We build small robots to order for hobbyists and teachers, one customer at a time. They keep asking for a 3D-printed self-balancing robot: a desk-top figure that stands and drives on two wheels.

1. It balances by itself, is steered over Wi-Fi and holds its place on a 10° slope.
2. It drives at 1 m/s on a level floor.
3. It carries 20 g in all on its two arms. The customer poses the arms by hand, and they stay where they are put.
4. Standing, with the arms in any position, it fits within 100 mm wide, 110 mm deep and 170 mm high. It weighs 200 g at most.
5. One charge gives an hour of driving at an average draw of 2.5 W. It charges from an ordinary USB port (5 V, 0.5 A) without being opened.
6. It will fall over often. It must survive falls from standing onto a hard floor, forward or backward, and the batteries must stay safely inside.
7. A switch within reach of a finger cuts the motors. They also stop if the software hangs.
8. Our software runs on the Intel Edison module, which we have in stock: 35.5 x 25 x 3.9 mm, 70-pin connector, 3.3 to 4.5 V supply, 1.8 V signals. We have no drawing of where its connector sits.
9. It is used indoors at 10 to 35 °C.
10. It looks like a cheerful character with a face and a hat, green with black details, unpainted. The customer chooses the badge on its chest.
11. Batteries and drives can be changed with hex keys.
12. We expect 50 a year at a middle price. We are a small print shop with a soldering bench. There is no money for moulds, and one person builds each robot from start to finish.

## Design

## What standing up costs

I plan for 170 g, plus the 20 g payload.

- **Slope:** 0.19 kg × 9.81 × sin 10° = 0.32 N. On a 35 mm wheel radius that is 0.011 N m, or 0.0057 N m per wheel, held continuously.
- **Payload:** 20 g held 56 mm ahead of the axle moves the 162 g above the wheels' centre of mass 7 mm forward. With that centre some 40 mm above the axle (an estimate), the body leans back about 10° to compensate.
- **Forward fall:** unless an arm points forward, the hat's brim lands first. The centre of mass drops about 43 mm, so 0.142 kg × 9.81 × 0.043 m = 0.06 J.
- **Backward fall:** the backpack reaches 34.6 mm behind the axle and the wheels 35 mm, so the robot lands almost flat on its back, unless an arm points backward.

## Where the weight goes

| Choice | Taken | Alternative | Why the alternative loses |
|---|---|---|---|
| Motors | Tail to tail on the axle, wheels on their shafts | Upright motors with bevel gears | Two more gear pairs, whose backlash the balance loop would feel |
| Gear ratio | 51:1, 420 rpm | 100:1 or 26:1 of the same motor | 100:1 gives 0.8 m/s unloaded; 26:1 leaves 0.0066 N m lasting against the slope's 0.0057 |
| Wheel | 70 mm | 42 mm | 0.92 m/s unloaded, and 10 mm under the belly |
| Cells | In the head | In the backpack, behind the boards | 18.5 g about 40 mm behind the axle moves the centre of mass 5 mm back |
| Electronics | Four boards of 30 x 43 mm, stacked | One board of the same area | 172 mm long at that width, taller than the robot |
| Shoulders | Friction joint | Servos | Mass and wiring for a motion that a hand makes |

Cells in the head also raise the centre of mass by about 7 mm, and a taller pendulum falls more slowly. The backpack pulls the centre of mass back, so the body leans 9° forward at rest to bring it over the axle.

## Wheel drives

Each drive is a 12 x 10 mm brushed gearmotor with 0.013 N m lasting and 0.053 N m stalled. Unloaded, the wheel runs at 420 rpm × π × 0.07 m = 1.54 m/s. At 1 m/s (273 rpm), 0.053 × (1 − 273/420) = 0.019 N m per wheel is left for catching the balance. Both motors stalled push with 3.0 N against a weight of 1.9 N, so the tyres' grip is the limit.

A six-pole magnet on the rear shaft gives 12 counts a motor turn, or 617 a wheel turn: 0.36 mm of floor per count, fine enough to hold a place. The two magnets stay 4 mm apart.

The wheel overhangs the gearbox face by 8 mm on plain bushes. It carries 0.93 N standing, and I take ten times that for knocks. A printed clamp with a rubber pad presses each motor against a flat on the torso, so the torso sets the axle line.

## A torso that takes the fall

Torso and motor housing are one print, so no joint lies between the motor seats and the neck. It stands on the motor seats as it prints, which makes them flat. The price is level layers, which a fall tries to pull apart.

The weakest section lies 24 mm above the axle, where the cable groove and two insert holes cut the 32 x 7.5 mm slab to a section modulus of about 236 mm³ at the front face, which a forward fall stretches. Each 10 N at the hat's brim, 87 mm higher, gives 3.7 MPa there. At some 25 MPa across layers the limit is about 68 N, so 0.06 J needs nearly 2 mm of give. Six perimeters and half fill help; drop tests must decide.

## Keeping cells and boards safe

The head slides over a spigot with 12 mm horns at its ends, and two screws hold it. The cells sit in foam inside the head and move with it in a fall. The room is 11.6 mm deep, which leaves two cells of 5.3 mm each 1 mm to swell.

The backpack hangs on three ears of its own and stands 0.4 mm off the torso, so a landing on it goes into the torso, and the backpack presses on the boards only through soft foam. The stack is screwed rigidly to the torso, because a loose inertial sensor would read its own vibration. Four M2 x 16 screws run through boards and 3 mm spacers into 10 mm posts.

Since the module's connector position is uncertain, the connector alone locates it. It lies between a rubber rest and a foam pad, and its holes are unused.

## Arms that stay put

The payload needs 0.01 kg × 9.81 × 0.041 m = 0.004 N m at each shoulder. An O-ring pressed from 2 to 1.5 mm pushes the arm against a washer with some 35 N: 35 N × 3 mm × 0.4 × two faces = 0.08 N m. The screw tightens onto a brass sleeve, so turning the arm can't loosen it and nobody has to adjust it. Tolerances scatter the friction from perhaps 0.02 to 0.24 N m, so some arms will feel stiff.

## Pieces

Printing needs no tooling at 50 a year. The motors may reach 60 °C, where PLA creeps, so all prints are PETG.

| Piece | Material | Process and what it asks |
|---|---|---|
| Torso | Green PETG | Filament printing on the motor seats |
| Belly cover | Green PETG | Filament printing, rim down |
| Head | Green PETG | Filament printing on its open rim; the crown bridges |
| Motor clamps | Black PETG | Filament printing, seating faces up |
| Pupils, hat, emblem | Black PETG | Filament printing; separate, so no colour change or paint |
| Arms | Black PETG | Filament printing, claw up; friction faces upright |
| Backpack | Black PETG | Filament printing on its back; windows open upward |
| Stack and encoder boards | FR4 | Etched, reflowed; through-hole parts soldered by hand |
| Wheels, tyres | ABS, silicone | Bought |

Gearmotors, battery pack, connectors, inserts and screws are also bought.

## Power, stop and wiring

Two lithium-polymer cells give 7.4 V and 0.4 Ah. Each motor bridge limits at 0.73 A at most and the 4 V converter takes 0.4 A, so the peak is 1.9 A of the pack's 2 A. The slide switch stands on the motor board, and its lever rises 0.75 mm out of the backpack's top. In a side window an arm posed down and back would cover it; here the arms always leave 38 mm between them for a finger. The USB socket, a Micro-B, sits on the power board in the left window, where a plug 10.6 mm wide passes 5 mm above the tyre; a left arm posed over that window must be raised to charge. The boards' chips aren't drawn yet; their circuits have to be laid out first. A watchdog puts the bridges to sleep when the balance loop stops pulsing for 0.1 s.

Each drive has one six-wire lead, which rises through a duct in the torso, arches for slack and plugs into the motor board's lower edge. The battery lead lies in an open channel of the spigot and leaves at the nape. No cable crosses a moving joint.

## Building and servicing

1. Set the inserts.
2. Fit wheel, encoder and lead to each motor on the bench, lay it in its clamp and screw the clamp up.
3. Fit the belly cover.
4. Build the stack on its upright screws, mount it, then plug in the drives and the module.
5. Slide the cells into the head, mount the head and plug in the battery.
6. Fit backpack, emblem and arms.

The cells come out after two head screws and one plug. For a drive, the backpack comes off first so that its lead can be unplugged from the motor board, then the belly cover and two clamp screws.

## Check against the brief

1. **Balance, Wi-Fi, slope:** slope torque met, 0.0057 of 0.013 N m; balancing and steering over Wi-Fi to be tested.
2. **1 m/s:** to be tested; 1.54 m/s unloaded.
3. **20 g, arms stay:** the arms hold by estimate, 0.004 N m against 0.02 at the lowest; balancing with the load is to be tested.
4. **Size and mass:** size met, 87 x 95 x 153 mm. Mass is 170 g by estimate, to be weighed.
5. **One hour, USB:** 7.4 V × 0.4 Ah / 2.5 W = 1.18 h before the low-voltage cut-off, so the margin is thin; to be tested. Charging through the left window is to be tested too.
6. **Falls:** to be tested; the torso's layers are the weak spot, and the waist must be thicker than 7.5 mm if they part. That the cells stay safely inside isn't shown either: the head takes the blow on its hat in most forward falls, and the load on its two screws has to be worked out before the drop tests.
7. **Stop:** switch and watchdog to be tested; no pose of the arms covers the switch.
8. **Module:** fit not shown; it has 2 mm of room all round, so its connector must sit within 2 mm of my estimate, or the one on the inertial board must move. The 4 V supply and the 1.8 V signals are to be tested; try a real one on a first inertial board before ordering the rest.
9. **10 to 35 °C:** to be tested; the motor driver chip runs hottest, perhaps 100 °C.
10. **Look:** met, with a separate badge.
11. **Hex keys:** met, if a new motor comes with its encoder soldered on.
12. **50 a year, price:** no moulds needed; not costed.

design.py (build123d, millimetres) builds the pieces and their assembly, and ends with product, the parts list, where each made piece names the folder of its shop programs. Its other words: bodies: what moves as one, the first standing still; joins: how the copies of a body hold; joints: a tree, each at 0 in the pose drawn; holds_by: the pair that keeps a setting, or hand, or load; couples: gears, screws, belts and cables; rolls: how it runs on the floor; cables: drawn only; order: each copy with the way it comes from, and how far; show: about six seconds of the product at work; along: threaded on before the wire is fixed; yearly: how many are made in a year; spec: the ratings, loads, sizes and flows of such a product; drives: what moves each axis; tools: tool points with their payload; balances: it walks, flies, swims or balances; unit: two parts of one bought reducer or screw. Part 1 of 2:

FILE: design.py
"""Printed two-wheel balancing robot: a small figure with its cells in the head and its boards in a backpack."""
import math

from build123d import *


# The body's frame has its origin midway between the wheels on the axle line: x to the robot's left, y to its back, z up the torso.
LEAN = 9  # the body leans forward to bring the backpack's weight over the axle
PLAY, AIR, LEAD_IN = 0.2, 0.4, 0.3  # between prints that push together, between those that must not meet, and the chamfer that finds the way

# Fasteners
M2, M2_CLEAR, M2_SINK, M2_PITCH = 2, 2.4, 4.4, 0.4
M2_INSERT_D, M2_INSERT_L = 3, 3
M3, M3_SINK = 3, 6.4
M3_INSERT_D, M3_INSERT_L = 4, 4
INSERT_ROOM = 1.2  # hole beyond an insert's end
BASE_SCREW_L, COVER_SCREW_L, STACK_SCREW_L, SHOULDER_SCREW_L = 8, 4, 16, 8

# Shoulder pivot: the screw clamps a washer and a sleeve to the insert; an O-ring between torso and arm presses the arm to the washer, and the sleeve's length sets its squeeze
SLEEVE_D, SLEEVE_BORE, SLEEVE_L, PIVOT_PLAY, SLEEVE_LEAD_IN = 4, 3.1, 3, 0.3, 0.4
WASHER_D, WASHER_T = 6, 0.5
RING_CORD, RING_PRESSED, RING_ROOM_D, ARM_GAP = 2, 1.5, 9, 0.3

# Wheel, 70 x 8, for a 3 mm D shaft
TYRE_D, WHEEL_W, WHEEL_X = 70, 8, 43.5
TYRE_EDGE, TREAD_RIBS, TREAD_GROOVE, TREAD_DEPTH = 1.4, 150, 0.5, 0.2
RIM_D, RIM_BORE, WEB_D, RIB_D, RIB_W = 61, 58, 57.6, 66, 5
HUB_D, HUB_T, HUB_BOSS_D, HUB_LONG, HUB_SLIT = 19, 4.6, 6.6, 11, 1
HUB_HOLE_D, HUB_HOLES_APART = 3.1, 12.7
SPOKES, SPOKE_T, SPOKE_ROOT, SPOKE_TIP, SPOKE_BLEND = 5, 4, 7.4, 6.6, 1.5
SLOT_FROM, SLOT_TO, SLOT_ROOT, SLOT_TIP = 13.7, 25.5, 2.6, 1.8
SHAFT_GRIP = 0.04  # the slit hub's bore is this much under the shaft
RIGHT_WHEEL_TURN, LEFT_WHEEL_TURN = 53, -14

# Micro metal gearmotor, 12 x 10
MOTOR_W, MOTOR_H, GEARBOX_L, CAN_L, CAP_L = 12, 10, 9, 13.5, 1.5
PLATE_T, MID_PLATE_Z, POST_D, POST_AT = 0.8, -5, 2.2, (4.6, -3.6)
BUSH_D, BUSH_H, FACE_HOLE_D, FACE_HOLES_APART = 4, 0.7, 1.6, 9
SHAFT_D, SHAFT_FLAT, SHAFT_L, JOURNAL_D = 3, 2.5, 9.7, 1.5
CLUSTER_AT, CLUSTER_PIN_D = (3.4, 1.9), 1
CAN_WALL, FIELD_BORE, ARMATURE_D, ARMATURE_L = 0.5, 7.6, 7, 8
REAR_BOSS_D, REAR_BOSS_H, REAR_SHAFT_D, REAR_SHAFT_L = 5, 1, 1, 4.5
TAG_X, TAG_W, TAG_T, TAG_L = 4.4, 1.4, 0.3, 2.6
RUN = 0.03  # radial play in the motor's bushes
RATIO = 51.45
MOTOR_L = GEARBOX_L + CAN_L + CAP_L

# Encoder
ENCODER_W, ENCODER_BELOW, ENCODER_ABOVE, ENCODER_T, ENCODER_HOLE = 12, 5.5, 11.5, 1, 1.6
TAG_SLOT = (0.7, 1.8)
MAGNET_D, MAGNET_T = 7.6, 2
ENCODER_Z = -MOTOR_L - REAR_BOSS_H  # along the motor's axis

# Motor housing, clamps and belly cover
HOUSING_R, HOUSING_X, SEAT_Z = 12.7, 31.5, MOTOR_H / 2
CLAMP_L, CLAMP_SIDE_Z, CLAMP_FLOOR, CLAMP_FOOT = 12, -1, 2, 6.2
CLAMP_SCREW_X, CLAMP_PEG_X, SCREW_Y, SCREW_HEAD_Z = 27, 21.7, 9.3, 0.4
PEG_D, PEG_H = 2.4, 2
KEY_W, KEY_H = 4, 1  # the rib that lies between two gearbox plates
MOTOR_PAD_L, MOTOR_PAD_W, MOTOR_PAD_T, MOTOR_PAD_PRESSED = 7, 8, 1.5, 1.2  # rubber that presses the motor to the housing with some 30 N
BELLY_X, BELLY_DROP, BULGE_X, BULGE_DROP, BULGE_EDGE = HOUSING_X - CLAMP_L - AIR, 2, 11, 3.5, 1
BELLY_SCREW_X, BELLY_FLOOR_Y, BELLY_FLOOR_Z = 15, 4.6, -7.2
BAY_X, BAY_Y, BAY_Z = 8.6, 6.6, 12.2  # room for the encoders
DUCT_X, DUCT_Y, DUCT_WALL, DUCT_TOP = 6.2, 4.6, 1.2, 38  # way for the drive leads

# Torso
TORSO_T, WAIST_X, TORSO_EDGE, FOOT_BLEND = 7.5, 16, 1.2, 1.5
FLARE_Z, CHEST_Z, CHEST_X, NECK_Z = 61, 69.5, 20.5, 78
SHOULDER_X, SHOULDER_Y, SHOULDER_Z, SHOULDER_D = 21, -TORSO_T / 2, 74.5, 9.6
SHELF_T, SPIGOT_H, SPIGOT_CORNER = 1.4, 5, 1.4
HORN_T, HORN_H = 1.5, 12  # the spigot's ends rise beside the cells and keep the head from tipping
CHANNEL_X, CHANNEL_FRONT, CHANNEL_BACK, CHANNEL_FLOOR = 5, -5.9, -0.9, 75.8  # open way for the battery lead, along the spigot and out at the nape

# Head and hat
HEAD_W, HEAD_D, HEAD_H, HEAD_Y, HEAD_EDGE, CROWN_EDGE = 39, 14.4, 32.6, -1.6, 2.4, 1.6
HEAD_WALL, FACE_WALL, CROWN_WALL = 1.2, 1.6, 1.2  # they leave the thickest cells, 5.3 each, 1 mm to swell
HEAD_SCREW_X, HEAD_SCREW_Z = 10, 2.4
EYE_X, EYE_Z, EYE_D, EYE_BORE, EYE_RISE, EYE_SINK = 8.4, 22, 13, 8.2, 1, 0.6
PUPIL_D, PUPIL_H, PUPIL_PIN_D = 3, 1, 2
MOUTH_Z, MOUTH_H, MOUTH_SINK, GAPS, GAP_PITCH, GAP_W, GAP_SINK = 9.2, 5.6, 0.4, 6, 3, 1.8, 0.8
HAT_D, HAT_H, BRIM_D, BRIM_T, HAT_BLEND = 12, 7.6, 16.5, 0.8, 1
HAT_PEG_D, HAT_PEG_H = 6, 3
ROOM_W, ROOM_D = HEAD_W - 2 * HEAD_WALL, HEAD_D - FACE_WALL - HEAD_WALL
ROOM_Y = (FACE_WALL - HEAD_WALL) / 2  # from the head's middle

# Chest emblem: a flame, as runs of points (x, z) from tip to tip
EMBLEM_T, EMBLEM_TIP = 1.6, 0.5
EMBLEM_RUNS = [
    [(-10.5, 26.4), (-7.4, 29.8), (-4.4, 32.7), (-1.5, 34), (3, 34.4), (7, 36.2), (9.5, 39.5), (10, 44), (9.2, 48), (7.3, 51.6)],
    [(7.3, 51.6), (5.8, 49.4), (3.5, 49), (1.8, 50.5), (2.2, 52.5), (4, 54.2)],
    [(4, 54.2), (1, 55.2), (-2, 54), (-2.8, 51), (-1.2, 47.5), (-0.2, 45), (-1.2, 42.7), (-4, 41.7), (-6.6, 42.6), (-7.4, 45), (-6.8, 49.6)],
    [(-6.8, 49.6), (-9.6, 47), (-10.5, 43)],
]

# Arms
ARM_T, ARM_W, ARM_BOSS_D, ELBOW_D = 5.4, 6, 11, 12
ARM_SEAT = SLEEVE_L - ARM_GAP  # from the arm's inner face to the washer
UPPER_ARM, FOREARM, ELBOW_BEND = 25, 23.5, 65  # each arm is one print
HAND_D, HAND_BORE, HAND_OPEN, HAND_TIP, FINGER_END = 10, 6.4, 120, 0.6, 1  # the claw clears the crown as the arm swings
RIGHT_ARM_DROP, LEFT_ARM_DROP = 27, 21

# Backpack
PACK_W, PACK_D, PACK_FROM, PACK_TO, PACK_WALL, PACK_FLOOR, PACK_EDGE = 34.2, 34.6, 19.4, 66.2, 1.6, 1.2, 1.6
EAR_W, EAR_T, EAR_RIM = 7.2, 1.6, 2.3  # three ears are screwed to the torso, so that a fall doesn't load the boards
TOP_EAR_X, TOP_EAR_Z, LOW_EAR_Y, LOW_EAR_Z = 11, 68.5, 10.4, 15.6
WINDOW_Y, WINDOW_FROM, WINDOW_TO = 21.3, 33.2, 48.3
PORT_Y, PORT_FROM, PORT_TO = 13.2, 32, 57  # window for the USB plug, the charging lamp and the shutdown button

# Board stack. On a board, X points to the robot's right, Y up and Z to the robot's back.
BOARD_W, BOARD_H, BOARD_T, BOARD_CORNER, BOARD_HOLE = 30, 43, 1, 2, M2_CLEAR
BOARD_Z, BOARD_GAP, POST_L, BOARDS = 42.7, 3, 10, 4
UPPER_HOLES, LOWER_HOLES = [(-10.5, 18.5), (10.5, 18.5)], [(-12, -18.5), (12, -18.5)]
NOTCH_W, NOTCH_H, DEEP_NOTCH_H, NOTCH_R = 18.4, 4.5, 10, 1  # a channel under the stack for the drive leads and a finger
POST_AF, POST_THREAD, STUD_L, SPACER_D, SPACER_BORE = 4, 4, 3, 4, 2.2
BOARD_PITCH = BOARD_T + BOARD_GAP

# Hirose DF40 mezzanine connectors, 70 pins at 0.4
MEZZANINE_AT, MEZZANINE_PINS, MEZZANINE_PITCH = (0, 14), 70, 0.4
RECEPTACLE, HEADER = (16.6, 2.9, 2.9), (15.5, 1.9, 1.1)

# Intel Edison, 35.5 x 25 x 3.9. The places of its connector and its two diagonal holes are estimates, and no fit hangs on them:
# its connector alone locates it, it lies between a rest and a foam pad, and it has 2 mm of room all round
MODULE_W, MODULE_H, MODULE_T, MODULE_Y, SHIELD_H = 25, 35.5, 0.9, 2, 1.5
MODULE_HOLE, MODULE_HOLE_AT = 2, (10.5, 15.75)
OUTER_SHIELD, INNER_SHIELD, SHIELD_EDGE = (23, 27), (23, 22), 4
REST_D, REST_Y = 8, -9  # on bare board, below the inertial sensor's capacitors
MODULE_PAD_W, MODULE_PAD_L, MODULE_PAD_T, MODULE_PAD_PRESSED = 12, 22, 4, 2.8

# JST SH (1 mm) drive plugs and JST PH (2 mm) battery plug: width, thickness, length
SH_PINS, SH_PITCH, SH_SOCKET, SH_PLUG, SH_GRIP, SH_FLOOR = 6, 1, (8, 2.9, 4.25), (7, 2, 5), (7, 2.8), 1.3
PH_PINS, PH_PITCH, PH_SOCKET, PH_PLUG, PH_GRIP, PH_FLOOR = 4, 2, (9.9, 4.8, 7.6), (8.8, 3.6, 6.8), (9.8, 4.5), 2.8
PH_PIN, PH_PIN_HOLE, PH_PIN_L, PH_PIN_AT = 0.5, 0.75, 2, 1.35  # the socket's legs, clipped to stay 1 mm off the switch's pins, and their place from its back
ENCODER_SOCKET_Y, DRIVE_SOCKET_X, DRIVE_SOCKET_Y = 6.4, 5, -12
BATTERY_PINS_Y = 19  # the socket stands out over the power board's top edge, where two fingers can pinch its plug
DRIVE_WIRE_D, DRIVE_BEND, BATTERY_WIRE_D, BATTERY_BEND = 0.6, 2, 1.1, 4
LOOP_Y, LOOP_Z = 7, 26  # each drive lead's slack is an arch over the duct

# Slide switch
SWITCH_L, SWITCH_W, SWITCH_H, SWITCH_TRAVEL, SWITCH_AT = 8.6, 4.5, 4.4, 2, (0, 20)  # at the motor board's top edge, where no arm can cover it
LEVER_L, LEVER_W, LEVER_T = 2, 2, 1.5
SWITCH_PIN_PITCH, SWITCH_PIN_HOLE, SWITCH_LEG_X, SWITCH_LEG_HOLE, SWITCH_PIN_L = 2, 0.9, 4.1, 1.5, 2

# USB Micro-B socket: length, width, height; it sits high enough for the plug to clear the tyre
USB_SOCKET, USB_MOUTH, USB_AT = (5.6, 7.5, 2.6), (4.5, 6.9, 1.9), (-12.5, 3)
USB_LEG_Y, USB_LEG_HOLE = 3.5, 1.4

# Battery: two 502530 pouch cells in series
CELL_L, CELL_W, CELL_T, CELL_EDGE, GUARD_L, GUARD_W, GUARD_T = 30, 25, 5, 1.5, 2, 23, 8
PAD_W, PAD_T, PAD_X = 5, 1, 11  # a band of foam round each end; the middle, where pouches swell, stays free
POCKET_W = CELL_L + GUARD_L + 1

UP = (Align.CENTER, Align.CENTER, Align.MIN)
DOWN = (Align.CENTER, Align.CENTER, Align.MAX)
UNDER, BACKWARD, FORWARD = Rot(180, 0, 0), Rot(-90, 0, 0), Rot(90, 0, 0)
SIDES = (-1, 1)
CLAMP_SCREWS = [(side * CLAMP_SCREW_X, edge * SCREW_Y) for side in SIDES for edge in SIDES]
BELLY_SCREWS = [(side * BELLY_SCREW_X, SCREW_Y) for side in SIDES]
PACK_SCREWS = [*[(side * TOP_EAR_X, 0, TOP_EAR_Z) for side in SIDES], (0, LOW_EAR_Y, LOW_EAR_Z)]


def board_y(level):
    """The front face of the board at that level of the stack."""
    return POST_L + level * BOARD_PITCH


def front(y):
    """A sketch plane across the body at depth y, with x across and z up; its normal points forward."""
    return Plane.XZ.offset(-y)


# ---------------------------------------------------------------- printed pieces


def make_torso():
    head_back = HEAD_Y + HEAD_D / 2
    spigot_back = head_back - HEAD_WALL
    spigot_w, spigot_d = ROOM_W - 2 * PLAY, ROOM_D - PLAY
    with BuildPart() as torso:
        with BuildSketch(front(0)):  # waist and chest
            half = [(WAIST_X, SEAT_Z), (WAIST_X, FLARE_Z), (CHEST_X, CHEST_Z), (CHEST_X, NECK_Z)]
            Polygon(*half, *[(-x, z) for x, z in reversed(half)], align=None)
        extrude(amount=TORSO_T)
        fillet([e for e in torso.edges() if abs((e @ 1).Z - (e @ 0).Z) > 1], TORSO_EDGE)
        with BuildSketch(Plane.YZ):  # motor housing
            with Locations((0, SEAT_Z)):
                Circle(HOUSING_R)
                Rectangle(2 * HOUSING_R, HOUSING_R, align=(Align.CENTER, Align.MIN), mode=Mode.INTERSECT)
        extrude(amount=HOUSING_X, both=True)
        fillet([e for e in torso.edges(Select.NEW) if e.center().Z > SEAT_Z + 1 and e.center().Y < -TORSO_EDGE], FOOT_BLEND)
        with BuildSketch(Plane.YZ):  # shelf that closes the head from below
            Polygon((SHOULDER_Y, NECK_Z - SHELF_T - head_back + SHOULDER_Y), (head_back, NECK_Z - SHELF_T), (head_back, NECK_Z), (SHOULDER_Y, NECK_Z), align=None)
        extrude(amount=HEAD_W / 2 - PLAY, both=True)
        for side in SIDES:  # shoulder bosses
            with BuildSketch(Plane.YZ.offset(side * SHOULDER_X)):
                with Locations((SHOULDER_Y, SHOULDER_Z)):
                    Circle(SHOULDER_D / 2)
            extrude(amount=-side * (SHOULDER_X - HEAD_W / 2 - PLAY))
        with BuildSketch(Plane.XY.offset(NECK_Z)):  # spigot; the head's back wall is screwed against it
            with Locations((0, spigot_back)):
                RectangleRounded(spigot_w, spigot_d, SPIGOT_CORNER, align=(Align.CENTER, Align.MAX))
        extrude(amount=HORN_H)
        chamfer(torso.faces().sort_by(Axis.Z)[-1].edges(), 0.5)
        with Locations((0, spigot_back, NECK_Z + SPIGOT_H)):  # the cells stand between its horns
            Box(spigot_w - 2 * HORN_T, spigot_d, HORN_H, align=(Align.CENTER, Align.MAX, Align.MIN), mode=Mode.SUBTRACT)
        with Locations((0, 0, SEAT_Z)):  # duct from the housing into the backpack
            Box(2 * (DUCT_X + DUCT_WALL), DUCT_Y + DUCT_WALL, PACK_FROM + PACK_FLOOR - SEAT_Z, align=(Align.CENTER, Align.MIN, Align.MIN))
            Box(EAR_W, LOW_EAR_Y, PACK_FROM - AIR - SEAT_Z, align=(Align.CENTER, Align.MIN, Align.MIN))  # lug for the backpack

        with Locations((0, 0, SEAT_Z)):  # encoder bay and the groove in the back
            Box(2 * BAY_X, 2 * BAY_Y, BAY_Z - SEAT_Z, align=UP, mode=Mode.SUBTRACT)
        with BuildSketch(front(0)):
            half = [(DUCT_X, SEAT_Z), (DUCT_X, DUCT_TOP - DUCT_X), (1, DUCT_TOP - 1)]
            Polygon(*half, *[(-x, z) for x, z in reversed(half)], align=None)
        extrude(amount=DUCT_Y, both=True, mode=Mode.SUBTRACT)
        with BuildSketch(Plane.XY.offset(BAY_Z)):
            Rectangle(2 * BAY_X, 2 * BAY_Y)
        with BuildSketch(Plane.XY.offset(BAY_Z + BAY_X - DUCT_X)):
            Rectangle(2 * DUCT_X, 2 * DUCT_Y)
        loft(mode=Mode.SUBTRACT)
        with BuildSketch(front(CHANNEL_BACK)):  # channel for the battery lead, from under the protection board
            end, top = spigot_w / 2 - HORN_T - AIR, NECK_Z + SPIGOT_H
            Polygon((-CHANNEL_X, CHANNEL_FLOOR), (end - BATTERY_BEND, CHANNEL_FLOOR), (end, CHANNEL_FLOOR + BATTERY_BEND), (end, top), (-CHANNEL_X, top), align=None)
        extrude(amount=CHANNEL_BACK - CHANNEL_FRONT, mode=Mode.SUBTRACT)
        with BuildSketch(Plane.XY.offset(CHANNEL_FLOOR)):  # its way out at the nape
            turn = BATTERY_BEND / 2
            Polygon((-CHANNEL_X, CHANNEL_BACK), (CHANNEL_X + turn, CHANNEL_BACK), (CHANNEL_X, CHANNEL_BACK + turn), (CHANNEL_X, head_back), (-CHANNEL_X, head_back), align=None)
        extrude(amount=top - CHANNEL_FLOOR, mode=Mode.SUBTRACT)

        with Locations(*[Pos(side * CLAMP_PEG_X, edge * SCREW_Y, SEAT_Z) * UNDER for side in SIDES for edge in SIDES]):  # for the clamps' pegs
            CounterSinkHole(PEG_D / 2 + PLAY, PEG_D / 2 + PLAY + LEAD_IN, PEG_H + 2 * PLAY, 90)
        base = [Pos(x, y, SEAT_Z) * UNDER for x, y in CLAMP_SCREWS + BELLY_SCREWS]
        stack = [Pos(x, 0, BOARD_Z + y) * BACKWARD for x, y in UPPER_HOLES + LOWER_HOLES]
        neck = [Pos(side * HEAD_SCREW_X, spigot_back, NECK_Z + HEAD_SCREW_Z) * BACKWARD for side in SIDES]
        pack = [Pos(*at) * BACKWARD for at in PACK_SCREWS]
        with Locations(*base, *stack, *neck, *pack):  # for the heat-set inserts
            CounterSinkHole(M2_INSERT_D / 2, M2_INSERT_D / 2 + LEAD_IN, M2_INSERT_L + INSERT_ROOM, 90)
        for side in SIDES:  # inserts for the shoulders
            with Locations(Plane(origin=(side * SHOULDER_X, SHOULDER_Y, SHOULDER_Z), z_dir=(side, 0, 0))):
                CounterSinkHole(M3_INSERT_D / 2, M3_INSERT_D / 2 + LEAD_IN, M3_INSERT_L + INSERT_ROOM, 90)
    return torso.part


def make_motor_clamp():
    """The gearmotor's seat, screwed solid to the housing. The origin lies on the axle in the gearbox's front face; the motor lies toward -x."""
    floor, bottom = -SEAT_Z - PLAY, -SEAT_Z - MOTOR_PAD_PRESSED - CLAMP_FLOOR
    with BuildPart() as clamp:
        with BuildSketch(Plane.YZ) as outline:
            half = [(CLAMP_FOOT, bottom), (HOUSING_R, CLAMP_SIDE_Z), (HOUSING_R, SEAT_Z)]
            Polygon(*half, *[(-y, z) for y, z in reversed(half)], align=None)
            fillet(outline.vertices().group_by(Axis.Y)[1], 3)
            Circle((MOTOR_W + PLAY) / 2, mode=Mode.SUBTRACT)  # cradle for the can
            Rectangle(MOTOR_W + PLAY, MOTOR_H, align=(Align.CENTER, Align.MIN), mode=Mode.SUBTRACT)
            chamfer(outline.vertices().group_by(Axis.Y)[-1].sort_by(Axis.X)[1:3], LEAD_IN)
            with Locations((0, bottom)):
                Rectangle(2 * CLAMP_FOOT, floor - bottom, align=(Align.CENTER, Align.MIN))
        extrude(amount=-CLAMP_L)
        with BuildSketch(Plane.YZ):  # pocket for the gearbox, whose rear plate stops on the cradle's end
            RectangleRounded(MOTOR_W + PLAY, -2 * floor, 0.6)
        extrude(amount=-GEARBOX_L, mode=Mode.SUBTRACT)
        with Locations((-CLAMP_L, 0, bottom + CLAMP_FLOOR)):  # recess for the rubber pad
            Box(MOTOR_PAD_L, MOTOR_PAD_W + 2 * PLAY, SEAT_Z, align=(Align.MIN, Align.CENTER, Align.MIN), mode=Mode.SUBTRACT)
        with Locations(((MID_PLATE_Z - PLATE_T) / 2, 0, floor)):
            Box(-MID_PLATE_Z - PLATE_T - AIR, KEY_W, KEY_H, align=UP)
        chamfer(clamp.edges(Select.LAST).group_by(Axis.Z)[-1].filter_by(Axis.Y), LEAD_IN)
        with Locations(*[(CLAMP_PEG_X - HOUSING_X, side * SCREW_Y, SEAT_Z) for side in SIDES]):
            Cylinder(PEG_D / 2, PEG_H, align=UP)
        chamfer(clamp.edges().group_by(Axis.Z)[-1], 0.4)
        with Locations(*[Pos(CLAMP_SCREW_X - HOUSING_X, side * SCREW_Y, bottom) * UNDER for side in SIDES]):
            CounterBoreHole(M2_CLEAR / 2, M2_SINK / 2, SCREW_HEAD_Z - bottom)
    return clamp.part


def belly_section(drop):
    with BuildSketch(Plane.YZ) as section:
        with BuildLine():
            Polyline((HOUSING_R, SEAT_Z - drop), (HOUSING_R, SEAT_Z), (-HOUSING_R, SEAT_Z), (-HOUSING_R, SEAT_Z - drop))
            ThreePointArc((-HOUSING_R, SEAT_Z - drop), (0, SEAT_Z - drop - HOUSING_R), (HOUSING_R, SEAT_Z - drop))
        make_face()
    return section.sketch


def make_belly_cover():
    with BuildPart() as bulge:  # deeper under the encoders
        extrude(belly_section(BULGE_DROP), amount=BULGE_X, both=True)
        fillet([e for e in bulge.edges() if abs(e.center().X) > 1 and e.center().Z < SEAT_Z - 0.1], BULGE_EDGE)
    with BuildPart() as cover:
        extrude(belly_section(BELLY_DROP), amount=BELLY_X, both=True)
        add(bulge.part)
        with BuildSketch(Plane.YZ):  # room for the motors and encoders
            half = [(BAY_Y, SEAT_Z), (BAY_Y, -ENCODER_BELOW - PLAY), (BELLY_FLOOR_Y, BELLY_FLOOR_Z)]
            Polygon(*half, *[(-y, z) for y, z in reversed(half)], align=None)
        extrude(amount=BELLY_X, both=True, mode=Mode.SUBTRACT)
        with Locations(*[(x, BAY_Y, SEAT_Z) for x, _ in BELLY_SCREWS]):  # thicker wall between each screw's pocket and the motor
            Box(M2_SINK, BAY_Y - MOTOR_W / 2 - PLAY, SEAT_Z - BELLY_FLOOR_Z, align=(Align.CENTER, Align.MAX, Align.MAX))
        with Locations(*[Pos(x, y, -HOUSING_R) * UNDER for x, y in BELLY_SCREWS]):
            CounterBoreHole(M2_CLEAR / 2, M2_SINK / 2, SCREW_HEAD_Z + HOUSING_R, 2 * HOUSING_R)
            Box(M2_SINK, HOUSING_R, SCREW_HEAD_Z + HOUSING_R, align=(Align.CENTER, Align.MAX, Align.MAX), mode=Mode.SUBTRACT)  # open to the back
    return cover.part


def make_head():
    """The origin lies in the middle of the open underside."""
    face = -HEAD_D / 2
    with BuildPart() as head:
        Box(HEAD_W, HEAD_D, HEAD_H, align=UP)
        fillet(head.edges().filter_by(Axis.Z).group_by(Axis.Y)[0], HEAD_EDGE)
        fillet(head.edges().group_by(Axis.Z)[-1].sort_by(Axis.Y)[:-1], CROWN_EDGE)
        for side in SIDES:  # eye rings
            with Locations(Plane(origin=(side * EYE_X, face, EYE_Z), z_dir=(0, -1, 0))):
                Cone(EYE_D / 2, EYE_D / 2 - 1.2 * EYE_RISE, EYE_RISE, align=UP)
                with Locations((0, 0, -EYE_SINK)):
                    Cone(EYE_BORE / 2 - EYE_SINK, EYE_BORE / 2, EYE_SINK + EYE_RISE, align=UP, mode=Mode.SUBTRACT)
                Cylinder(PUPIL_PIN_D / 2 + PLAY / 2, FACE_WALL, align=DOWN, mode=Mode.SUBTRACT)
        with BuildSketch(Plane.YZ):  # mouth; its upper lip slopes
            low, high = MOUTH_Z - MOUTH_H / 2, MOUTH_Z + MOUTH_H / 2
            Polygon((face, low), (face + MOUTH_SINK, low), (face + MOUTH_SINK, high - MOUTH_SINK), (face, high), align=None)
        extrude(amount=((GAPS - 1) * GAP_PITCH + GAP_W) / 2, both=True, mode=Mode.SUBTRACT)
        with BuildSketch(front(face)):  # gaps between the teeth
            with Locations((0, MOUTH_Z)):
                with GridLocations(GAP_PITCH, 0, GAPS, 1):
                    Rectangle(GAP_W, MOUTH_H)
        extrude(amount=-GAP_SINK, mode=Mode.SUBTRACT)
        narrows = HORN_H + AIR + (ROOM_W - POCKET_W) / 2
        for z, width, more in ((0, ROOM_W, 2 * LEAD_IN), (LEAD_IN, ROOM_W, 0), (HORN_H + AIR, ROOM_W, 0), (narrows, POCKET_W, 0), (HEAD_H - CROWN_WALL, POCKET_W, 0)):
            with BuildSketch(Plane.XY.offset(z)):  # battery room: a lead-in, the spigot's socket, and a pocket that centres the cells
                with Locations((0, ROOM_Y)):
                    RectangleRounded(width + more, ROOM_D + more, HEAD_EDGE - HEAD_WALL + more / 2)
        loft(ruled=True, mode=Mode.SUBTRACT)
        chamfer(head.faces().filter_by(Plane.XY).sort_by(Axis.Z)[-2].edges(), 0.8)
        with Locations((0, 0, HEAD_H)):  # peg for the hat
            Cylinder(HAT_PEG_D / 2, HAT_PEG_H, align=UP)
        chamfer(head.edges().group_by(Axis.Z)[-1], 0.5)
        with BuildSketch(front(-face)):  # screw holes
            with Locations(*[(side * HEAD_SCREW_X, HEAD_SCREW_Z) for side in SIDES]):
                Circle(M2_CLEAR / 2)
        extrude(amount=HEAD_WALL, mode=Mode.SUBTRACT)
    return head.part


def make_pupil():
    with BuildPart() as pupil:
        Cylinder(PUPIL_D / 2, PUPIL_H, align=UP)
        Cylinder(PUPIL_PIN_D / 2, FACE_WALL - EYE_SINK - PLAY, align=DOWN)
        chamfer(pupil.edges().group_by(Axis.Z)[0] + pupil.edges().group_by(Axis.Z)[-1], 0.3)
    return pupil.part


def make_hat():
    with BuildPart() as hat:
        Cylinder(BRIM_D / 2, BRIM_T, align=UP)
        Cylinder(HAT_D / 2, HAT_H, align=UP)
        fillet(hat.edges().filter_by(GeomType.CIRCLE).group_by(Axis.Z)[1].sort_by(SortBy.RADIUS)[0], HAT_BLEND)
        fillet(hat.edges().group_by(Axis.Z)[-1], 0.4)
        with Locations(UNDER):  # for the head's peg
            CounterSinkHole((HAT_PEG_D + PLAY) / 2, (HAT_PEG_D + PLAY) / 2 + LEAD_IN, HAT_PEG_H + 2 * PLAY, 90)
    return hat.part


def make_chest_emblem():
    with BuildPart() as emblem:
        with BuildSketch() as flame:
            with BuildLine():
                for run in EMBLEM_RUNS:
                    Spline(*run)
                Line(EMBLEM_RUNS[-1][-1], EMBLEM_RUNS[0][0])
            make_face()
            fillet([v for v in flame.vertices() if (round(v.X, 1), round(v.Y, 1)) in [run[0] for run in EMBLEM_RUNS]], EMBLEM_TIP)
        extrude(amount=EMBLEM_T, dir=(0, 0, 1))
    return emblem.part


def forearm_plane():
    """At the elbow, in the arm's middle: x along the forearm, z square to it in the plane of the arm."""
    bend = math.radians(ELBOW_BEND)
    return Plane(origin=(ARM_T / 2, -UPPER_ARM, 0), x_dir=(0, -math.cos(bend), math.sin(bend)), z_dir=(0, math.sin(bend), math.cos(bend)))


def make_left_arm():
    """The origin lies on the shoulder's axis in the face toward the torso; the upper arm points to -y."""
    with BuildPart() as arm:
        with BuildSketch(forearm_plane()) as hand:  # forearm and open claw
            Rectangle(FOREARM, ARM_T, align=(Align.MIN, Align.CENTER))
            with Locations((FOREARM, 0)):
                Circle(HAND_D / 2)
                Circle(HAND_BORE / 2, mode=Mode.SUBTRACT)
                spread = HAND_D * math.tan(math.radians(HAND_OPEN / 2))
                Polygon((0, 0), (HAND_D, -spread), (HAND_D, spread), align=None, mode=Mode.SUBTRACT)
            fillet([v for v in hand.vertices() if v.X > FOREARM + 1 and abs(v.Y) > 1], HAND_TIP)
        extrude(amount=ARM_W / 2, both=True)
        with BuildSketch(Plane(forearm_plane().location * Rot(90, 0, 0))):  # the fingers' ends are rounded
            RectangleRounded(2 * hand.sketch_local.bounding_box().max.X, ARM_W, FINGER_END)
        extrude(amount=HAND_D, both=True, mode=Mode.INTERSECT)
        with BuildSketch(Plane.YZ):
            Circle(ARM_BOSS_D / 2)
            Rectangle(UPPER_ARM, ARM_W, align=(Align.MAX, Align.CENTER))
            with Locations((-UPPER_ARM, 0)):
                Circle(ELBOW_D / 2)
        extrude(amount=ARM_T)
        with Locations(Plane.YZ.offset(ARM_T)):
            CounterBoreHole((SLEEVE_D + PIVOT_PLAY) / 2, M3_SINK / 2, ARM_T - ARM_SEAT, ARM_T)
        with Locations(Plane.YZ):  # recess for the O-ring
            Cylinder(RING_ROOM_D / 2, RING_PRESSED - ARM_GAP, align=UP, mode=Mode.SUBTRACT)
        chamfer(arm.edges(Select.LAST).filter_by(GeomType.CIRCLE).sort_by(SortBy.RADIUS)[0], SLEEVE_LEAD_IN)
    return arm.part


def make_right_arm():
    with BuildPart() as arm:
        mirror(make_left_arm(), about=Plane.YZ)
    return arm.part


def make_backpack():
    room_h = PACK_TO - PACK_WALL - PACK_FROM - PACK_FLOOR
    with BuildPart() as pack:
        with Locations((0, AIR, PACK_FROM)):  # it seats on its three ears alone
            Box(PACK_W, PACK_D - AIR, PACK_TO - PACK_FROM, align=(Align.CENTER, Align.MIN, Align.MIN))
        fillet(pack.edges() - pack.edges().group_by(Axis.Z)[0] - pack.edges().group_by(Axis.Y)[0], PACK_EDGE)
        with Locations((0, 0, PACK_FROM + PACK_FLOOR)):
            Box(PACK_W - 2 * PACK_WALL, PACK_D - PACK_WALL, room_h, align=(Align.CENTER, Align.MIN, Align.MIN), mode=Mode.SUBTRACT)
        with Locations((-PACK_W / 2, 0, WINDOW_FROM)):  # window for the lamps
            Box(PACK_WALL, WINDOW_Y, WINDOW_TO - WINDOW_FROM, align=Align.MIN, mode=Mode.SUBTRACT)
        with Locations((PACK_W / 2 - PACK_WALL, 0, PORT_FROM)):  # window for the USB plug
            Box(PACK_WALL, PORT_Y, PORT_TO - PORT_FROM, align=Align.MIN, mode=Mode.SUBTRACT)
        with Locations((0, 0, PACK_FROM)):  # notch round the duct
            Box(2 * (DUCT_X + DUCT_WALL + AIR), DUCT_Y + DUCT_WALL + AIR, PACK_FLOOR, align=(Align.CENTER, Align.MIN, Align.MIN), mode=Mode.SUBTRACT)
        with Locations((0, 0, PACK_TO)):  # notch round the battery socket and the switch
            Box(PH_SOCKET[0] + 2 * AIR, board_y(1) + BOARD_T + SWITCH_H + AIR, PACK_WALL, align=(Align.CENTER, Align.MIN, Align.MAX), mode=Mode.SUBTRACT)
        for x, y, z in PACK_SCREWS:  # ears, each between two gussets
            root, inside, tip = (PACK_TO, PACK_TO - PACK_WALL, z + EAR_RIM) if z > PACK_TO else (PACK_FROM, PACK_FROM + PACK_FLOOR, z - EAR_RIM)
            with BuildSketch(Plane.YZ.offset(x)):
                Polygon((y, inside), (y + EAR_T, inside), (y + EAR_T + abs(tip - root), root), (y + EAR_T, tip), (y, tip), align=None)
            extrude(amount=EAR_W / 2, both=True)
            with Locations((x, y + EAR_T, (root + tip) / 2)):
                Box(M2_SINK, abs(tip - root), abs(tip - root), align=(Align.CENTER, Align.MIN, Align.CENTER), mode=Mode.SUBTRACT)
            with Locations(Pos(x, y + EAR_T, z) * BACKWARD):
                Hole(M2_CLEAR / 2, EAR_T)
        seat = board_y(BOARDS) + MODULE_T + SHIELD_H + MODULE_PAD_PRESSED
        with Locations((0, seat, PACK_FROM + PACK_FLOOR)):  # rib up the back, which carries the module's foam pad
            Box(MODULE_PAD_W, PACK_D - PACK_WALL - seat, room_h, align=(Align.CENTER, Align.MIN, Align.MIN))
    return pack.part


# ---------------------------------------------------------------- circuit boards, bare


def make_stack_board(notch=NOTCH_H):
    with BuildPart() as board:
        with BuildSketch():
            RectangleRounded(BOARD_W, BOARD_H, BOARD_CORNER)
            with Locations(*UPPER_HOLES, *LOWER_HOLES):
                Circle(BOARD_HOLE / 2, mode=Mode.SUBTRACT)
            with Locations((0, -BOARD_H / 2)):
                RectangleRounded(NOTCH_W, 2 * notch, NOTCH_R, mode=Mode.SUBTRACT)
        extrude(amount=BOARD_T)
    return board.part


def make_motor_board():
    with BuildPart() as board:
        add(make_stack_board())
        with BuildSketch():
            with Locations(SWITCH_AT):
                with GridLocations(SWITCH_PIN_PITCH, 0, 3, 1):
                    Circle(SWITCH_PIN_HOLE / 2)
                with GridLocations(2 * SWITCH_LEG_X, 0, 2, 1):
                    Circle(SWITCH_LEG_HOLE / 2)
        extrude(amount=BOARD_T, mode=Mode.SUBTRACT)
    return board.part


def make_input_board():
    """Its deeper notch clears the motor board's sockets, and the one at its top the switch."""
    with BuildPart() as board:
        add(make_stack_board(DEEP_NOTCH_H))
        with BuildSketch():
            with Locations((SWITCH_AT[0], BOARD_H / 2)):
                RectangleRounded(SWITCH_L + 4 * AIR, BOARD_H - 2 * SWITCH_AT[1] + SWITCH_W + 2 * AIR, NOTCH_R)
        extrude(amount=BOARD_T, mode=Mode.SUBTRACT)
    return board.part


def make_inertial_board():
    return make_stack_board()


def make_power_board():
    with BuildPart() as board:
        add(make_stack_board())
        with BuildSketch():
            with Locations((0, BATTERY_PINS_Y)):
                with GridLocations(PH_PITCH, 0, PH_PINS, 1):
                    Circle(PH_PIN_HOLE / 2)
            with Locations(USB_AT):
                with GridLocations(0, 2 * USB_LEG_Y, 1, 2):
                    Circle(USB_LEG_HOLE / 2)
        extrude(amount=BOARD_T, mode=Mode.SUBTRACT)
    return board.part


def make_encoder_board():
    """The origin lies on the motor's axis, in the face that rests on the brush cap's boss."""
    with BuildPart() as board:
        with BuildSketch():
            with Locations((0, (ENCODER_ABOVE - ENCODER_BELOW) / 2)):
                RectangleRounded(ENCODER_W, ENCODER_ABOVE + ENCODER_BELOW, 1)
            Circle(ENCODER_HOLE / 2, mode=Mode.SUBTRACT)
            with GridLocations(2 * TAG_X, 0, 2, 1):
                SlotOverall(TAG_SLOT[1], TAG_SLOT[0], rotation=90, mode=Mode.SUBTRACT)
        extrude(amount=ENCODER_T)
    return board.part


# ---------------------------------------------------------------- bought: wheel


def d_section(under=0):
    """The 3 mm D shaft's section, with its flat toward +y."""
    with BuildSketch() as section:
        Circle((SHAFT_D - under) / 2)
        with Locations((0, SHAFT_FLAT - SHAFT_D / 2 - under / 2)):
            Rectangle(SHAFT_D, SHAFT_D, align=(Align.CENTER, Align.MIN), mode=Mode.SUBTRACT)
    return section.sketch


def spoke_slot():
    with BuildSketch() as slot:
        with BuildLine():
            ThreePointArc((-SLOT_ROOT / 2, SLOT_FROM), (0, SLOT_FROM - SLOT_ROOT / 2), (SLOT_ROOT / 2, SLOT_FROM))
            Line((SLOT_ROOT / 2, SLOT_FROM), (SLOT_TIP / 2, SLOT_TO))
            ThreePointArc((SLOT_TIP / 2, SLOT_TO), (0, SLOT_TO + SLOT_TIP / 2), (-SLOT_TIP / 2, SLOT_TO))
            Line((-SLOT_TIP / 2, SLOT_TO), (-SLOT_ROOT / 2, SLOT_FROM))
        make_face()
    return slot.sketch


def make_wheel():
    """The origin lies in the rim's middle; +z is the outer side."""
    with BuildPart() as wheel:
        Cylinder(RIM_D / 2, WHEEL_W)
        Cylinder(RIB_D / 2, RIB_W)
        Cylinder(RIM_BORE / 2, WHEEL_W, mode=Mode.SUBTRACT)
        Cylinder(RIM_D / 2, SPOKE_T)
        with BuildSketch() as windows:
            Circle(WEB_D / 2)
            Circle(HUB_D / 2 + 0.1, mode=Mode.SUBTRACT)
            with PolarLocations(0, SPOKES):
                Polygon((SPOKE_ROOT / 2, 0), (SPOKE_TIP / 2, RIM_D / 2), (-SPOKE_TIP / 2, RIM_D / 2), (-SPOKE_ROOT / 2, 0), align=None, mode=Mode.SUBTRACT)
            fillet([v for v in windows.vertices() if math.hypot(v.X, v.Y) > HUB_D and abs(v.Y) > 0.01], SPOKE_BLEND)
            with PolarLocations(0, SPOKES):
                add(spoke_slot())
        extrude(amount=SPOKE_T, both=True, mode=Mode.SUBTRACT)
        Cylinder(HUB_D / 2, HUB_T)
        Cylinder(HUB_BOSS_D / 2, HUB_LONG - WHEEL_W / 2, align=DOWN)
        with BuildSketch():  # D bore, its slit, and the holes for 4-40 screws
            add(d_section(SHAFT_GRIP))
            Rectangle(HUB_SLIT, HUB_D / 2 + 1, align=(Align.CENTER, Align.MAX))
            with GridLocations(HUB_HOLES_APART, 0, 2, 1):
                Circle(HUB_HOLE_D / 2)
        extrude(amount=HUB_LONG, both=True, mode=Mode.SUBTRACT)
    return wheel.part


def make_tyre():
    with BuildPart() as tyre:
        Cylinder(TYRE_D / 2, WHEEL_W)
        fillet(tyre.edges().filter_by(GeomType.CIRCLE), TYRE_EDGE)
        Cylinder(RIM_D / 2, WHEEL_W, mode=Mode.SUBTRACT)
        Cylinder(RIB_D / 2, RIB_W, mode=Mode.SUBTRACT)
        with PolarLocations(TYRE_D / 2, TREAD_RIBS, start_angle=180 / TREAD_RIBS):
            Box(2 * TREAD_DEPTH, TREAD_GROOVE, WHEEL_W, mode=Mode.SUBTRACT)
    return tyre.part


# ---------------------------------------------------------------- bought: gearmotor, with its front face at z = 0 and its shaft along +z


def pair(point):
    """A point and the one opposite."""
    return [point, (-point[0], -point[1])]


def gear_section(radius, teeth):
    with BuildSketch() as section:
        Circle(radius)
        with PolarLocations(radius, teeth):
            Rectangle(0.7, math.pi * radius / teeth, mode=Mode.SUBTRACT)
    return section.sketch


def can_section(inset=0):
    with BuildSketch() as section:
        Circle(MOTOR_W / 2 - inset)
        Rectangle(MOTOR_W, MOTOR_H - 2 * inset, mode=Mode.INTERSECT)
    return section.sketch


def make_gearbox_frame():
    with BuildPart() as frame:
        for z, bore in ((0, SHAFT_D), (MID_PLATE_Z, JOURNAL_D), (PLATE_T - GEARBOX_L, SHAFT_D)):
            with BuildSketch(Plane.XY.offset(z)):
                RectangleRounded(MOTOR_W, MOTOR_H, 0.6)
                Circle(bore / 2 + RUN, mode=Mode.SUBTRACT)
                with Locations(*pair(CLUSTER_AT)):
                    Circle(1 if z == MID_PLATE_Z else CLUSTER_PIN_D / 2, mode=Mode.SUBTRACT)
            extrude(amount=-PLATE_T)
        with Locations(*pair(POST_AT)):
            Cylinder(POST_D / 2, GEARBOX_L, align=DOWN)
        with BuildSketch():
            Circle(BUSH_D / 2)
            Circle(SHAFT_D / 2 + RUN, mode=Mode.SUBTRACT)
        extrude(amount=BUSH_H)
        with GridLocations(FACE_HOLES_APART, 0, 2, 1):
            Cylinder(FACE_HOLE_D / 2, PLATE_T, align=DOWN, mode=Mode.SUBTRACT)
    return frame.part


def make_gear_cluster():
    with BuildPart() as cluster:
        Cylinder(CLUSTER_PIN_D / 2, GEARBOX_L, align=DOWN)
        with Locations((0, 0, -PLATE_T - 0.1)):
            Cylinder(0.9, GEARBOX_L - 2 * PLATE_T - 0.2, align=DOWN)
        for z in (MID_PLATE_Z + 1.6, MID_PLATE_Z - 1.8):
            with BuildSketch(Plane.XY.offset(z)):
                add(gear_section(2.4, 20))
            extrude(amount=-1)
    return cluster.part


def make_output_shaft():
    with BuildPart() as shaft:
        with Locations((0, 0, -PLATE_T - 0.1)):
            Cylinder(SHAFT_D / 2, PLATE_T + BUSH_H + 0.3, align=UP)
        extrude(d_section(), amount=SHAFT_L)
        chamfer(shaft.faces().sort_by(Axis.Z)[-1].edges(), 0.3)
        with BuildSketch(Plane.XY.offset(-PLATE_T - 0.1)):
            add(gear_section(2.9, 24))
        extrude(amount=-2)
        Cylinder(JOURNAL_D / 2, PLATE_T - MID_PLATE_Z, align=DOWN)
    return shaft.part


def make_motor_can():
    with BuildPart() as can:
        with BuildSketch(Plane.XY.offset(-GEARBOX_L)):
            add(can_section())
        extrude(amount=-CAN_L)
        with Locations((0, 0, -GEARBOX_L - 2 * CAN_WALL)):  # inside the field magnets
            Cylinder(FIELD_BORE / 2, CAN_L, align=DOWN, mode=Mode.SUBTRACT)
        Cylinder(REAR_SHAFT_D / 2 + RUN, MOTOR_L, align=DOWN, mode=Mode.SUBTRACT)
        for side in SIDES:  # the beads that hold the magnets
            with BuildSketch(Plane(origin=(0, side * MOTOR_H / 2, -GEARBOX_L - CAN_L / 2), x_dir=(0, 0, 1), z_dir=(0, -side, 0))):
                with GridLocations(0, 3.4, 1, 2):
                    SlotOverall(5, 0.8)
            extrude(amount=0.3, mode=Mode.SUBTRACT)
    return can.part


def make_brush_cap():
    with BuildPart() as cap:
        with BuildSketch(Plane.XY.offset(-MOTOR_L)):
            add(can_section())
        extrude(amount=CAP_L)
        with Locations((0, 0, -MOTOR_L)):
            Cylinder(REAR_BOSS_D / 2, REAR_BOSS_H, align=DOWN)
            with GridLocations(2 * TAG_X, 0, 2, 1):
                Box(TAG_T, TAG_W, TAG_L, align=DOWN)
        Cylinder(REAR_SHAFT_D / 2 + RUN, 2 * MOTOR_L, align=DOWN, mode=Mode.SUBTRACT)
    return cap.part


def make_motor_rotor():
    nose = MID_PLATE_Z - PLATE_T - 0.4
    with BuildPart() as rotor:
        with Locations((0, 0, nose)):
            Cylinder(REAR_SHAFT_D / 2, nose - ENCODER_Z + REAR_SHAFT_L, align=DOWN)
        with BuildSketch(Plane.XY.offset(nose)):  # pinion
            add(gear_section(1.4, 10))
        extrude(amount=-GEARBOX_L - nose + 0.1)
        with BuildSketch(Plane.XY.offset(-GEARBOX_L - 2 * CAN_WALL - 1)):  # three wound poles
            Circle(ARMATURE_D / 2)
            with PolarLocations(ARMATURE_D / 2, 3):
                Rectangle(3, 1, mode=Mode.SUBTRACT)
        extrude(amount=-ARMATURE_L)
        with Locations((0, 0, CAP_L - MOTOR_L + 0.1)):  # commutator
            Cylinder(1.1, 3, align=UP)
    return rotor.part


def make_magnet_disc():
    with BuildPart() as disc:
        Cylinder(MAGNET_D / 2, MAGNET_T, align=UP)
        Hole(REAR_SHAFT_D / 2 - 0.01)
    return disc.part


# ---------------------------------------------------------------- bought: electrical


def make_mezzanine_receptacle():
    with BuildPart() as receptacle:
        Box(*RECEPTACLE, align=UP)
        Box((MEZZANINE_PINS / 2 - 0.5) * MEZZANINE_PITCH, 3.4, 0.15, align=UP)  # solder tails
        with Locations((0, 0, BOARD_GAP)):
            Box(HEADER[0] + 0.1, HEADER[1] + 0.1, HEADER[2] + 0.1, align=DOWN, mode=Mode.SUBTRACT)
    return receptacle.part


def make_mezzanine_header():
    with BuildPart() as header:
        Box(*HEADER, align=DOWN)
        Box((MEZZANINE_PINS / 2 - 0.5) * MEZZANINE_PITCH, 3, 0.08, align=DOWN)  # solder tails
        with Locations((0, 0, -0.3)):
            Box(HEADER[0] - 1, HEADER[1] - 1, HEADER[2], align=DOWN, mode=Mode.SUBTRACT)
    return header.part


def make_computer_module():
    with BuildPart() as module:
        with BuildSketch():
            with Locations((0, MODULE_Y)):
                RectangleRounded(MODULE_W, MODULE_H, 1)
                with Locations(*pair(MODULE_HOLE_AT)):
                    Circle(MODULE_HOLE / 2, mode=Mode.SUBTRACT)
        extrude(amount=MODULE_T)
        with Locations((-3, MODULE_Y + MODULE_HOLE_AT[1], MODULE_T)):  # chip antenna and aerial socket
            Box(5, 2, 1.2, align=UP)
        with Locations((4, MODULE_Y + MODULE_HOLE_AT[1], MODULE_T)):
            Cylinder(1, 1.2, align=UP)
        with Locations(MEZZANINE_AT):
            add(make_mezzanine_header())
    return module.part


def shield(size, z):
    with BuildPart() as can:
        with BuildSketch(Plane.XY.offset(z)):
            with Locations((0, MODULE_Y - MODULE_H / 2 + SHIELD_EDGE + size[1] / 2)):
                RectangleRounded(*size, 1)
        extrude(amount=SHIELD_H)
    return can.part


def make_radio_shield():
    return shield(OUTER_SHIELD, MODULE_T)


def make_processor_shield():
    return shield(INNER_SHIELD, -SHIELD_H)


def socket(size, plug, floor):
    """A shrouded socket that stands on z = 0, with its mouth up and a keyway toward +y."""
    with BuildPart() as housing:
        Box(*size, align=UP)
        with Locations((0, 0, floor)):
            Box(plug[0] + 0.1, plug[1] + 0.1, size[2], align=UP, mode=Mode.SUBTRACT)
            Box(2.1, size[1], size[2], align=(Align.CENTER, Align.MIN, Align.MIN), mode=Mode.SUBTRACT)
    return housing.part

def plug(size, grip, floor, pins, pitch, wire):
    """A crimp housing, drawn where it sits in its socket."""
    with BuildPart() as housing:
        with Locations((0, 0, floor)):
            Box(*size, align=UP)
            Box(2, grip[1] / 2, size[2], align=(Align.CENTER, Align.MIN, Align.MIN))  # key
        with Locations((0, 0, floor + size[2])):
            Box(*grip, 0.8, align=DOWN)
            with GridLocations(pitch, 0, pins, 1):
                Cylinder(wire / 2 + 0.02, 0.3, align=DOWN, mode=Mode.SUBTRACT)
    return housing.part


def make_drive_socket():
    return socket(SH_SOCKET, SH_PLUG, SH_FLOOR)


def make_encoder_socket():
    return socket(SH_SOCKET, SH_PLUG, SH_FLOOR)


def make_drive_plug():
    return plug(SH_PLUG, SH_GRIP, SH_FLOOR, SH_PINS, SH_PITCH, DRIVE_WIRE_D)


def make_battery_socket():
    with BuildPart() as header:
        add(socket(PH_SOCKET, PH_PLUG, PH_FLOOR))
        with Locations((0, -PH_SOCKET[1] / 2, PH_PIN_AT)):
            with GridLocations(PH_PITCH, 0, PH_PINS, 1):
                Box(PH_PIN, PH_PIN_L, PH_PIN, align=(Align.CENTER, Align.MAX, Align.CENTER))
    return header.part


def make_battery_plug():
    return plug(PH_PLUG, PH_GRIP, PH_FLOOR, PH_PINS, PH_PITCH, BATTERY_WIRE_D)


def make_charging_socket():
    """It stands on the board at z = 0, with its mouth toward +x."""
    with BuildPart() as shell:
        Box(*USB_SOCKET, align=UP)
        with Locations((USB_SOCKET[0] / 2 - USB_MOUTH[0], 0, USB_SOCKET[2] / 2)):
            Box(*USB_MOUTH, align=(Align.MIN, Align.CENTER, Align.CENTER), mode=Mode.SUBTRACT)
            Box(USB_MOUTH[0] - 0.5, 3.7, 0.6, align=(Align.MIN, Align.CENTER, Align.CENTER))  # tongue
        with GridLocations(0, 2 * USB_LEG_Y, 1, 2):
            Box(1, 0.3, BOARD_T, align=DOWN)
    return shell.part


def make_switch_body():
    """It stands on the board at z = 0; the lever points to -y and slides along x."""
    with BuildPart() as body:
        Box(SWITCH_L, SWITCH_W, SWITCH_H, align=UP)
        with Locations((0, -SWITCH_W / 2, SWITCH_H / 2)):
            Box(LEVER_W + SWITCH_TRAVEL, 2, LEVER_T + 0.1, mode=Mode.SUBTRACT)
        with GridLocations(SWITCH_PIN_PITCH, 0, 3, 1):
            Box(0.6, 0.4, SWITCH_PIN_L, align=DOWN)
        with GridLocations(2 * SWITCH_LEG_X, 0, 2, 1):
            Box(0.3, 1.1, SWITCH_PIN_L, align=DOWN)
    return body.part


def make_switch_lever():
    """Drawn at the robot's right end of its travel, which is on."""
    with BuildPart() as lever:
        with Locations((-SWITCH_TRAVEL / 2, 0.95 - SWITCH_W / 2, SWITCH_H / 2)):
            Box(LEVER_W, LEVER_L + 0.95, LEVER_T, align=(Align.CENTER, Align.MAX, Align.CENTER))
    return lever.part


def make_battery():
    with BuildPart() as battery:
        with BuildSketch(Plane.YZ):
            with Locations((0, CELL_W / 2)):
                with GridLocations(CELL_T, 0, 2, 1):
                    RectangleRounded(CELL_T, CELL_W, CELL_EDGE)
        extrude(amount=CELL_L / 2, both=True)
    return battery.part


def make_protection_board():
    with BuildPart() as guard:
        Box(GUARD_L, GUARD_T, GUARD_W)
        fillet(guard.faces().sort_by(Axis.X)[-1].edges(), 0.5)
    return guard.part


# ---------------------------------------------------------------- bought: pads, drawn at their free thickness


def make_battery_pad():
    with BuildPart() as pad:
        with BuildSketch(Plane.YZ):
            RectangleRounded(2 * (CELL_T + PAD_T), CELL_W + 2 * PAD_T, CELL_EDGE + PAD_T)
            RectangleRounded(2 * CELL_T, CELL_W, CELL_EDGE, mode=Mode.SUBTRACT)
        extrude(amount=PAD_W / 2, both=True)
    return pad.part


def make_motor_pad():
    with BuildPart() as pad:
        Box(MOTOR_PAD_L, MOTOR_PAD_W, MOTOR_PAD_T, align=UP)
    return pad.part


def make_module_pad():
    with BuildPart() as pad:
        Box(MODULE_PAD_W, MODULE_PAD_L, MODULE_PAD_T, align=DOWN)
    return pad.part


def make_module_rest():
    with BuildPart() as rest:
        Cylinder(REST_D / 2, BOARD_GAP - SHIELD_H, align=DOWN)
        chamfer(rest.edges().group_by(Axis.Z)[0], 0.6)
    return rest.part


# ---------------------------------------------------------------- bought: fasteners


def cap_screw(d, length, head_d, key):
    with BuildPart() as screw:
        Cylinder(head_d / 2, d, align=UP)
        Cylinder(d / 2, length, align=DOWN)
        chamfer(screw.edges().group_by(Axis.Z)[0] + screw.edges().group_by(Axis.Z)[-1], 0.1 * d)
        with BuildSketch(Plane.XY.offset(d)):
            RegularPolygon(key / 2, 6, major_radius=False)
        extrude(amount=-0.55 * d, mode=Mode.SUBTRACT)
    return screw.part


def make_base_screw():
    return cap_screw(M2, BASE_SCREW_L, 3.8, 1.5)


def make_cover_screw():
    return cap_screw(M2, COVER_SCREW_L, 3.8, 1.5)


def make_stack_screw():
    return cap_screw(M2, STACK_SCREW_L, 3.8, 1.5)


def make_shoulder_screw():
    """ISO 7380 button head."""
    head_r, head_h, rim, crown_r, key = 2.85, 1.65, 0.25, 1.3, 2
    with BuildPart() as screw:
        with BuildSketch(Plane.XZ):
            with BuildLine():
                Polyline((crown_r, head_h), (0, head_h), (0, -SHOULDER_SCREW_L), (M3 / 2, -SHOULDER_SCREW_L), (M3 / 2, 0), (head_r, 0), (head_r, rim))
                RadiusArc((crown_r, head_h), (head_r, rim), M3)
            make_face()
        revolve(axis=Axis.Z)
        chamfer(screw.edges().group_by(Axis.Z)[0].filter_by(GeomType.CIRCLE), 0.1 * M3)
        with BuildSketch(Plane.XY.offset(head_h)):
            RegularPolygon(key / 2, 6, major_radius=False)
        extrude(amount=-1.1, mode=Mode.SUBTRACT)
    return screw.part


def insert(outside, bore, length):
    with BuildPart() as piece:
        Cylinder(outside / 2, length, align=DOWN)
        chamfer(piece.edges().group_by(Axis.Z)[0], 0.2)
        Hole(bore / 2)
    return piece.part


def make_small_insert():
    return insert(M2_INSERT_D, M2, M2_INSERT_L)


def make_shoulder_insert():
    return insert(M3_INSERT_D, M3, M3_INSERT_L)


def make_friction_ring():
    with BuildPart() as ring:
        Torus((SLEEVE_D + RING_CORD) / 2, RING_CORD / 2)
    return ring.part


def tube(outside, bore, length):
    with BuildPart() as piece:
        Cylinder(outside / 2, length, align=UP)
        Hole(bore / 2)
    return piece.part


def make_shoulder_sleeve():
    return tube(SLEEVE_D, SLEEVE_BORE, SLEEVE_L)


def make_shoulder_washer():
    return tube(WASHER_D, M3, WASHER_T)


def make_board_spacer():
    return tube(SPACER_D, SPACER_BORE, BOARD_GAP)


def make_stack_post():
    with BuildPart() as post:
        with BuildSketch():
            RegularPolygon(POST_AF / 2, 6, major_radius=False)
        extrude(amount=POST_L)
        Cylinder(M2 / 2, STUD_L, align=DOWN)
        with Locations((0, 0, POST_L)):
            Hole(M2 / 2, POST_THREAD)
    return post.part


# ---------------------------------------------------------------- places

BODY = Location((0, 0, TYRE_D / 2), (LEAN, 0, 0))
HEAD = BODY * Pos(0, HEAD_Y, NECK_Z)
BATTERY = HEAD * Pos(-GUARD_L / 2, ROOM_Y, (SPIGOT_H + HEAD_H - CROWN_WALL - CELL_W) / 2)


def outward(side, x, y=0, z=0):
    """On the right (-1) or left (1) side, with z pointing outward and y up."""
    return BODY * Plane(origin=(side * x, y, z), x_dir=(0, side, 0), z_dir=(side, 0, 0)).location


def level(k):
    """The board at that level of the stack; the last level is the computer module."""
    return BODY * Plane(origin=(0, board_y(k), BOARD_Z), x_dir=(-1, 0, 0), z_dir=(0, 1, 0)).location


MOTORS = [outward(side, HOUSING_X) for side in SIDES]
CLAMPS = [BODY * Rot(0, 0, turn) * Pos(HOUSING_X, 0) for turn in (180, 0)]
WHEEL_TURNS = [Rot(0, 0, RIGHT_WHEEL_TURN), Rot(0, 0, LEFT_WHEEL_TURN)]
WHEELS = [outward(side, WHEEL_X - WHEEL_W / 2) * turn for side, turn in zip(SIDES, WHEEL_TURNS)]
ENCODERS = [motor * Pos(0, 0, ENCODER_Z) * Rot(0, 180, 0) for motor in MOTORS]
ENCODER_SOCKETS = [board * Pos(0, ENCODER_SOCKET_Y, ENCODER_T + SH_SOCKET[1] / 2) * Rot(-90, 0, 180) for board in ENCODERS]
DRIVE_SOCKETS = [level(1) * Pos(-side * DRIVE_SOCKET_X, DRIVE_SOCKET_Y, BOARD_T + SH_SOCKET[1] / 2) * FORWARD for side in SIDES]
BATTERY_SOCKET = level(0) * Pos(0, BATTERY_PINS_Y - PH_PIN_AT, -PH_SOCKET[1] / 2) * BACKWARD
SWITCH = level(1) * Pos(*SWITCH_AT, BOARD_T) * Rot(0, 0, 180)
CHARGING_SOCKET = level(0) * Pos(*USB_AT) * Rot(0, 180, 0)
SHOULDERS = [outward(side, SHOULDER_X, SHOULDER_Y, SHOULDER_Z) for side in SIDES]
ARMS = [BODY * Pos(side * (SHOULDER_X + ARM_GAP), SHOULDER_Y, SHOULDER_Z) * Rot(drop, 0, 0) for side, drop in zip(SIDES, (RIGHT_ARM_DROP, LEFT_ARM_DROP))]
BASE_BOLTS = [BODY * Pos(*at) for at in CLAMP_SCREWS + BELLY_SCREWS]
HEAD_BOLTS = [HEAD * Pos(side * HEAD_SCREW_X, HEAD_D / 2, HEAD_SCREW_Z) * BACKWARD for side in SIDES]
PACK_BOLTS = [BODY * Pos(*at) * BACKWARD for at in PACK_SCREWS]
COLUMNS = [Pos(*hole) for hole in UPPER_HOLES + LOWER_HOLES]

if __name__ == "__main__":
    clamp, pupil, encoder_board = make_motor_clamp(), make_pupil(), make_encoder_board()
    wheel, tyre, magnet = make_wheel(), make_tyre(), make_magnet_disc()
    frame, cluster, shaft = make_gearbox_frame(), make_gear_cluster(), make_output_shaft()
    can, cap, rotor = make_motor_can(), make_brush_cap(), make_motor_rotor()
    receptacle, header = make_mezzanine_receptacle(), make_mezzanine_header()
    drive_socket, encoder_socket, drive_plug = make_drive_socket(), make_encoder_socket(), make_drive_plug()
    base_screw, cover_screw, shoulder_screw = make_base_screw(), make_cover_screw(), make_shoulder_screw()
    small_insert, shoulder_insert, ring = make_small_insert(), make_shoulder_insert(), make_friction_ring()
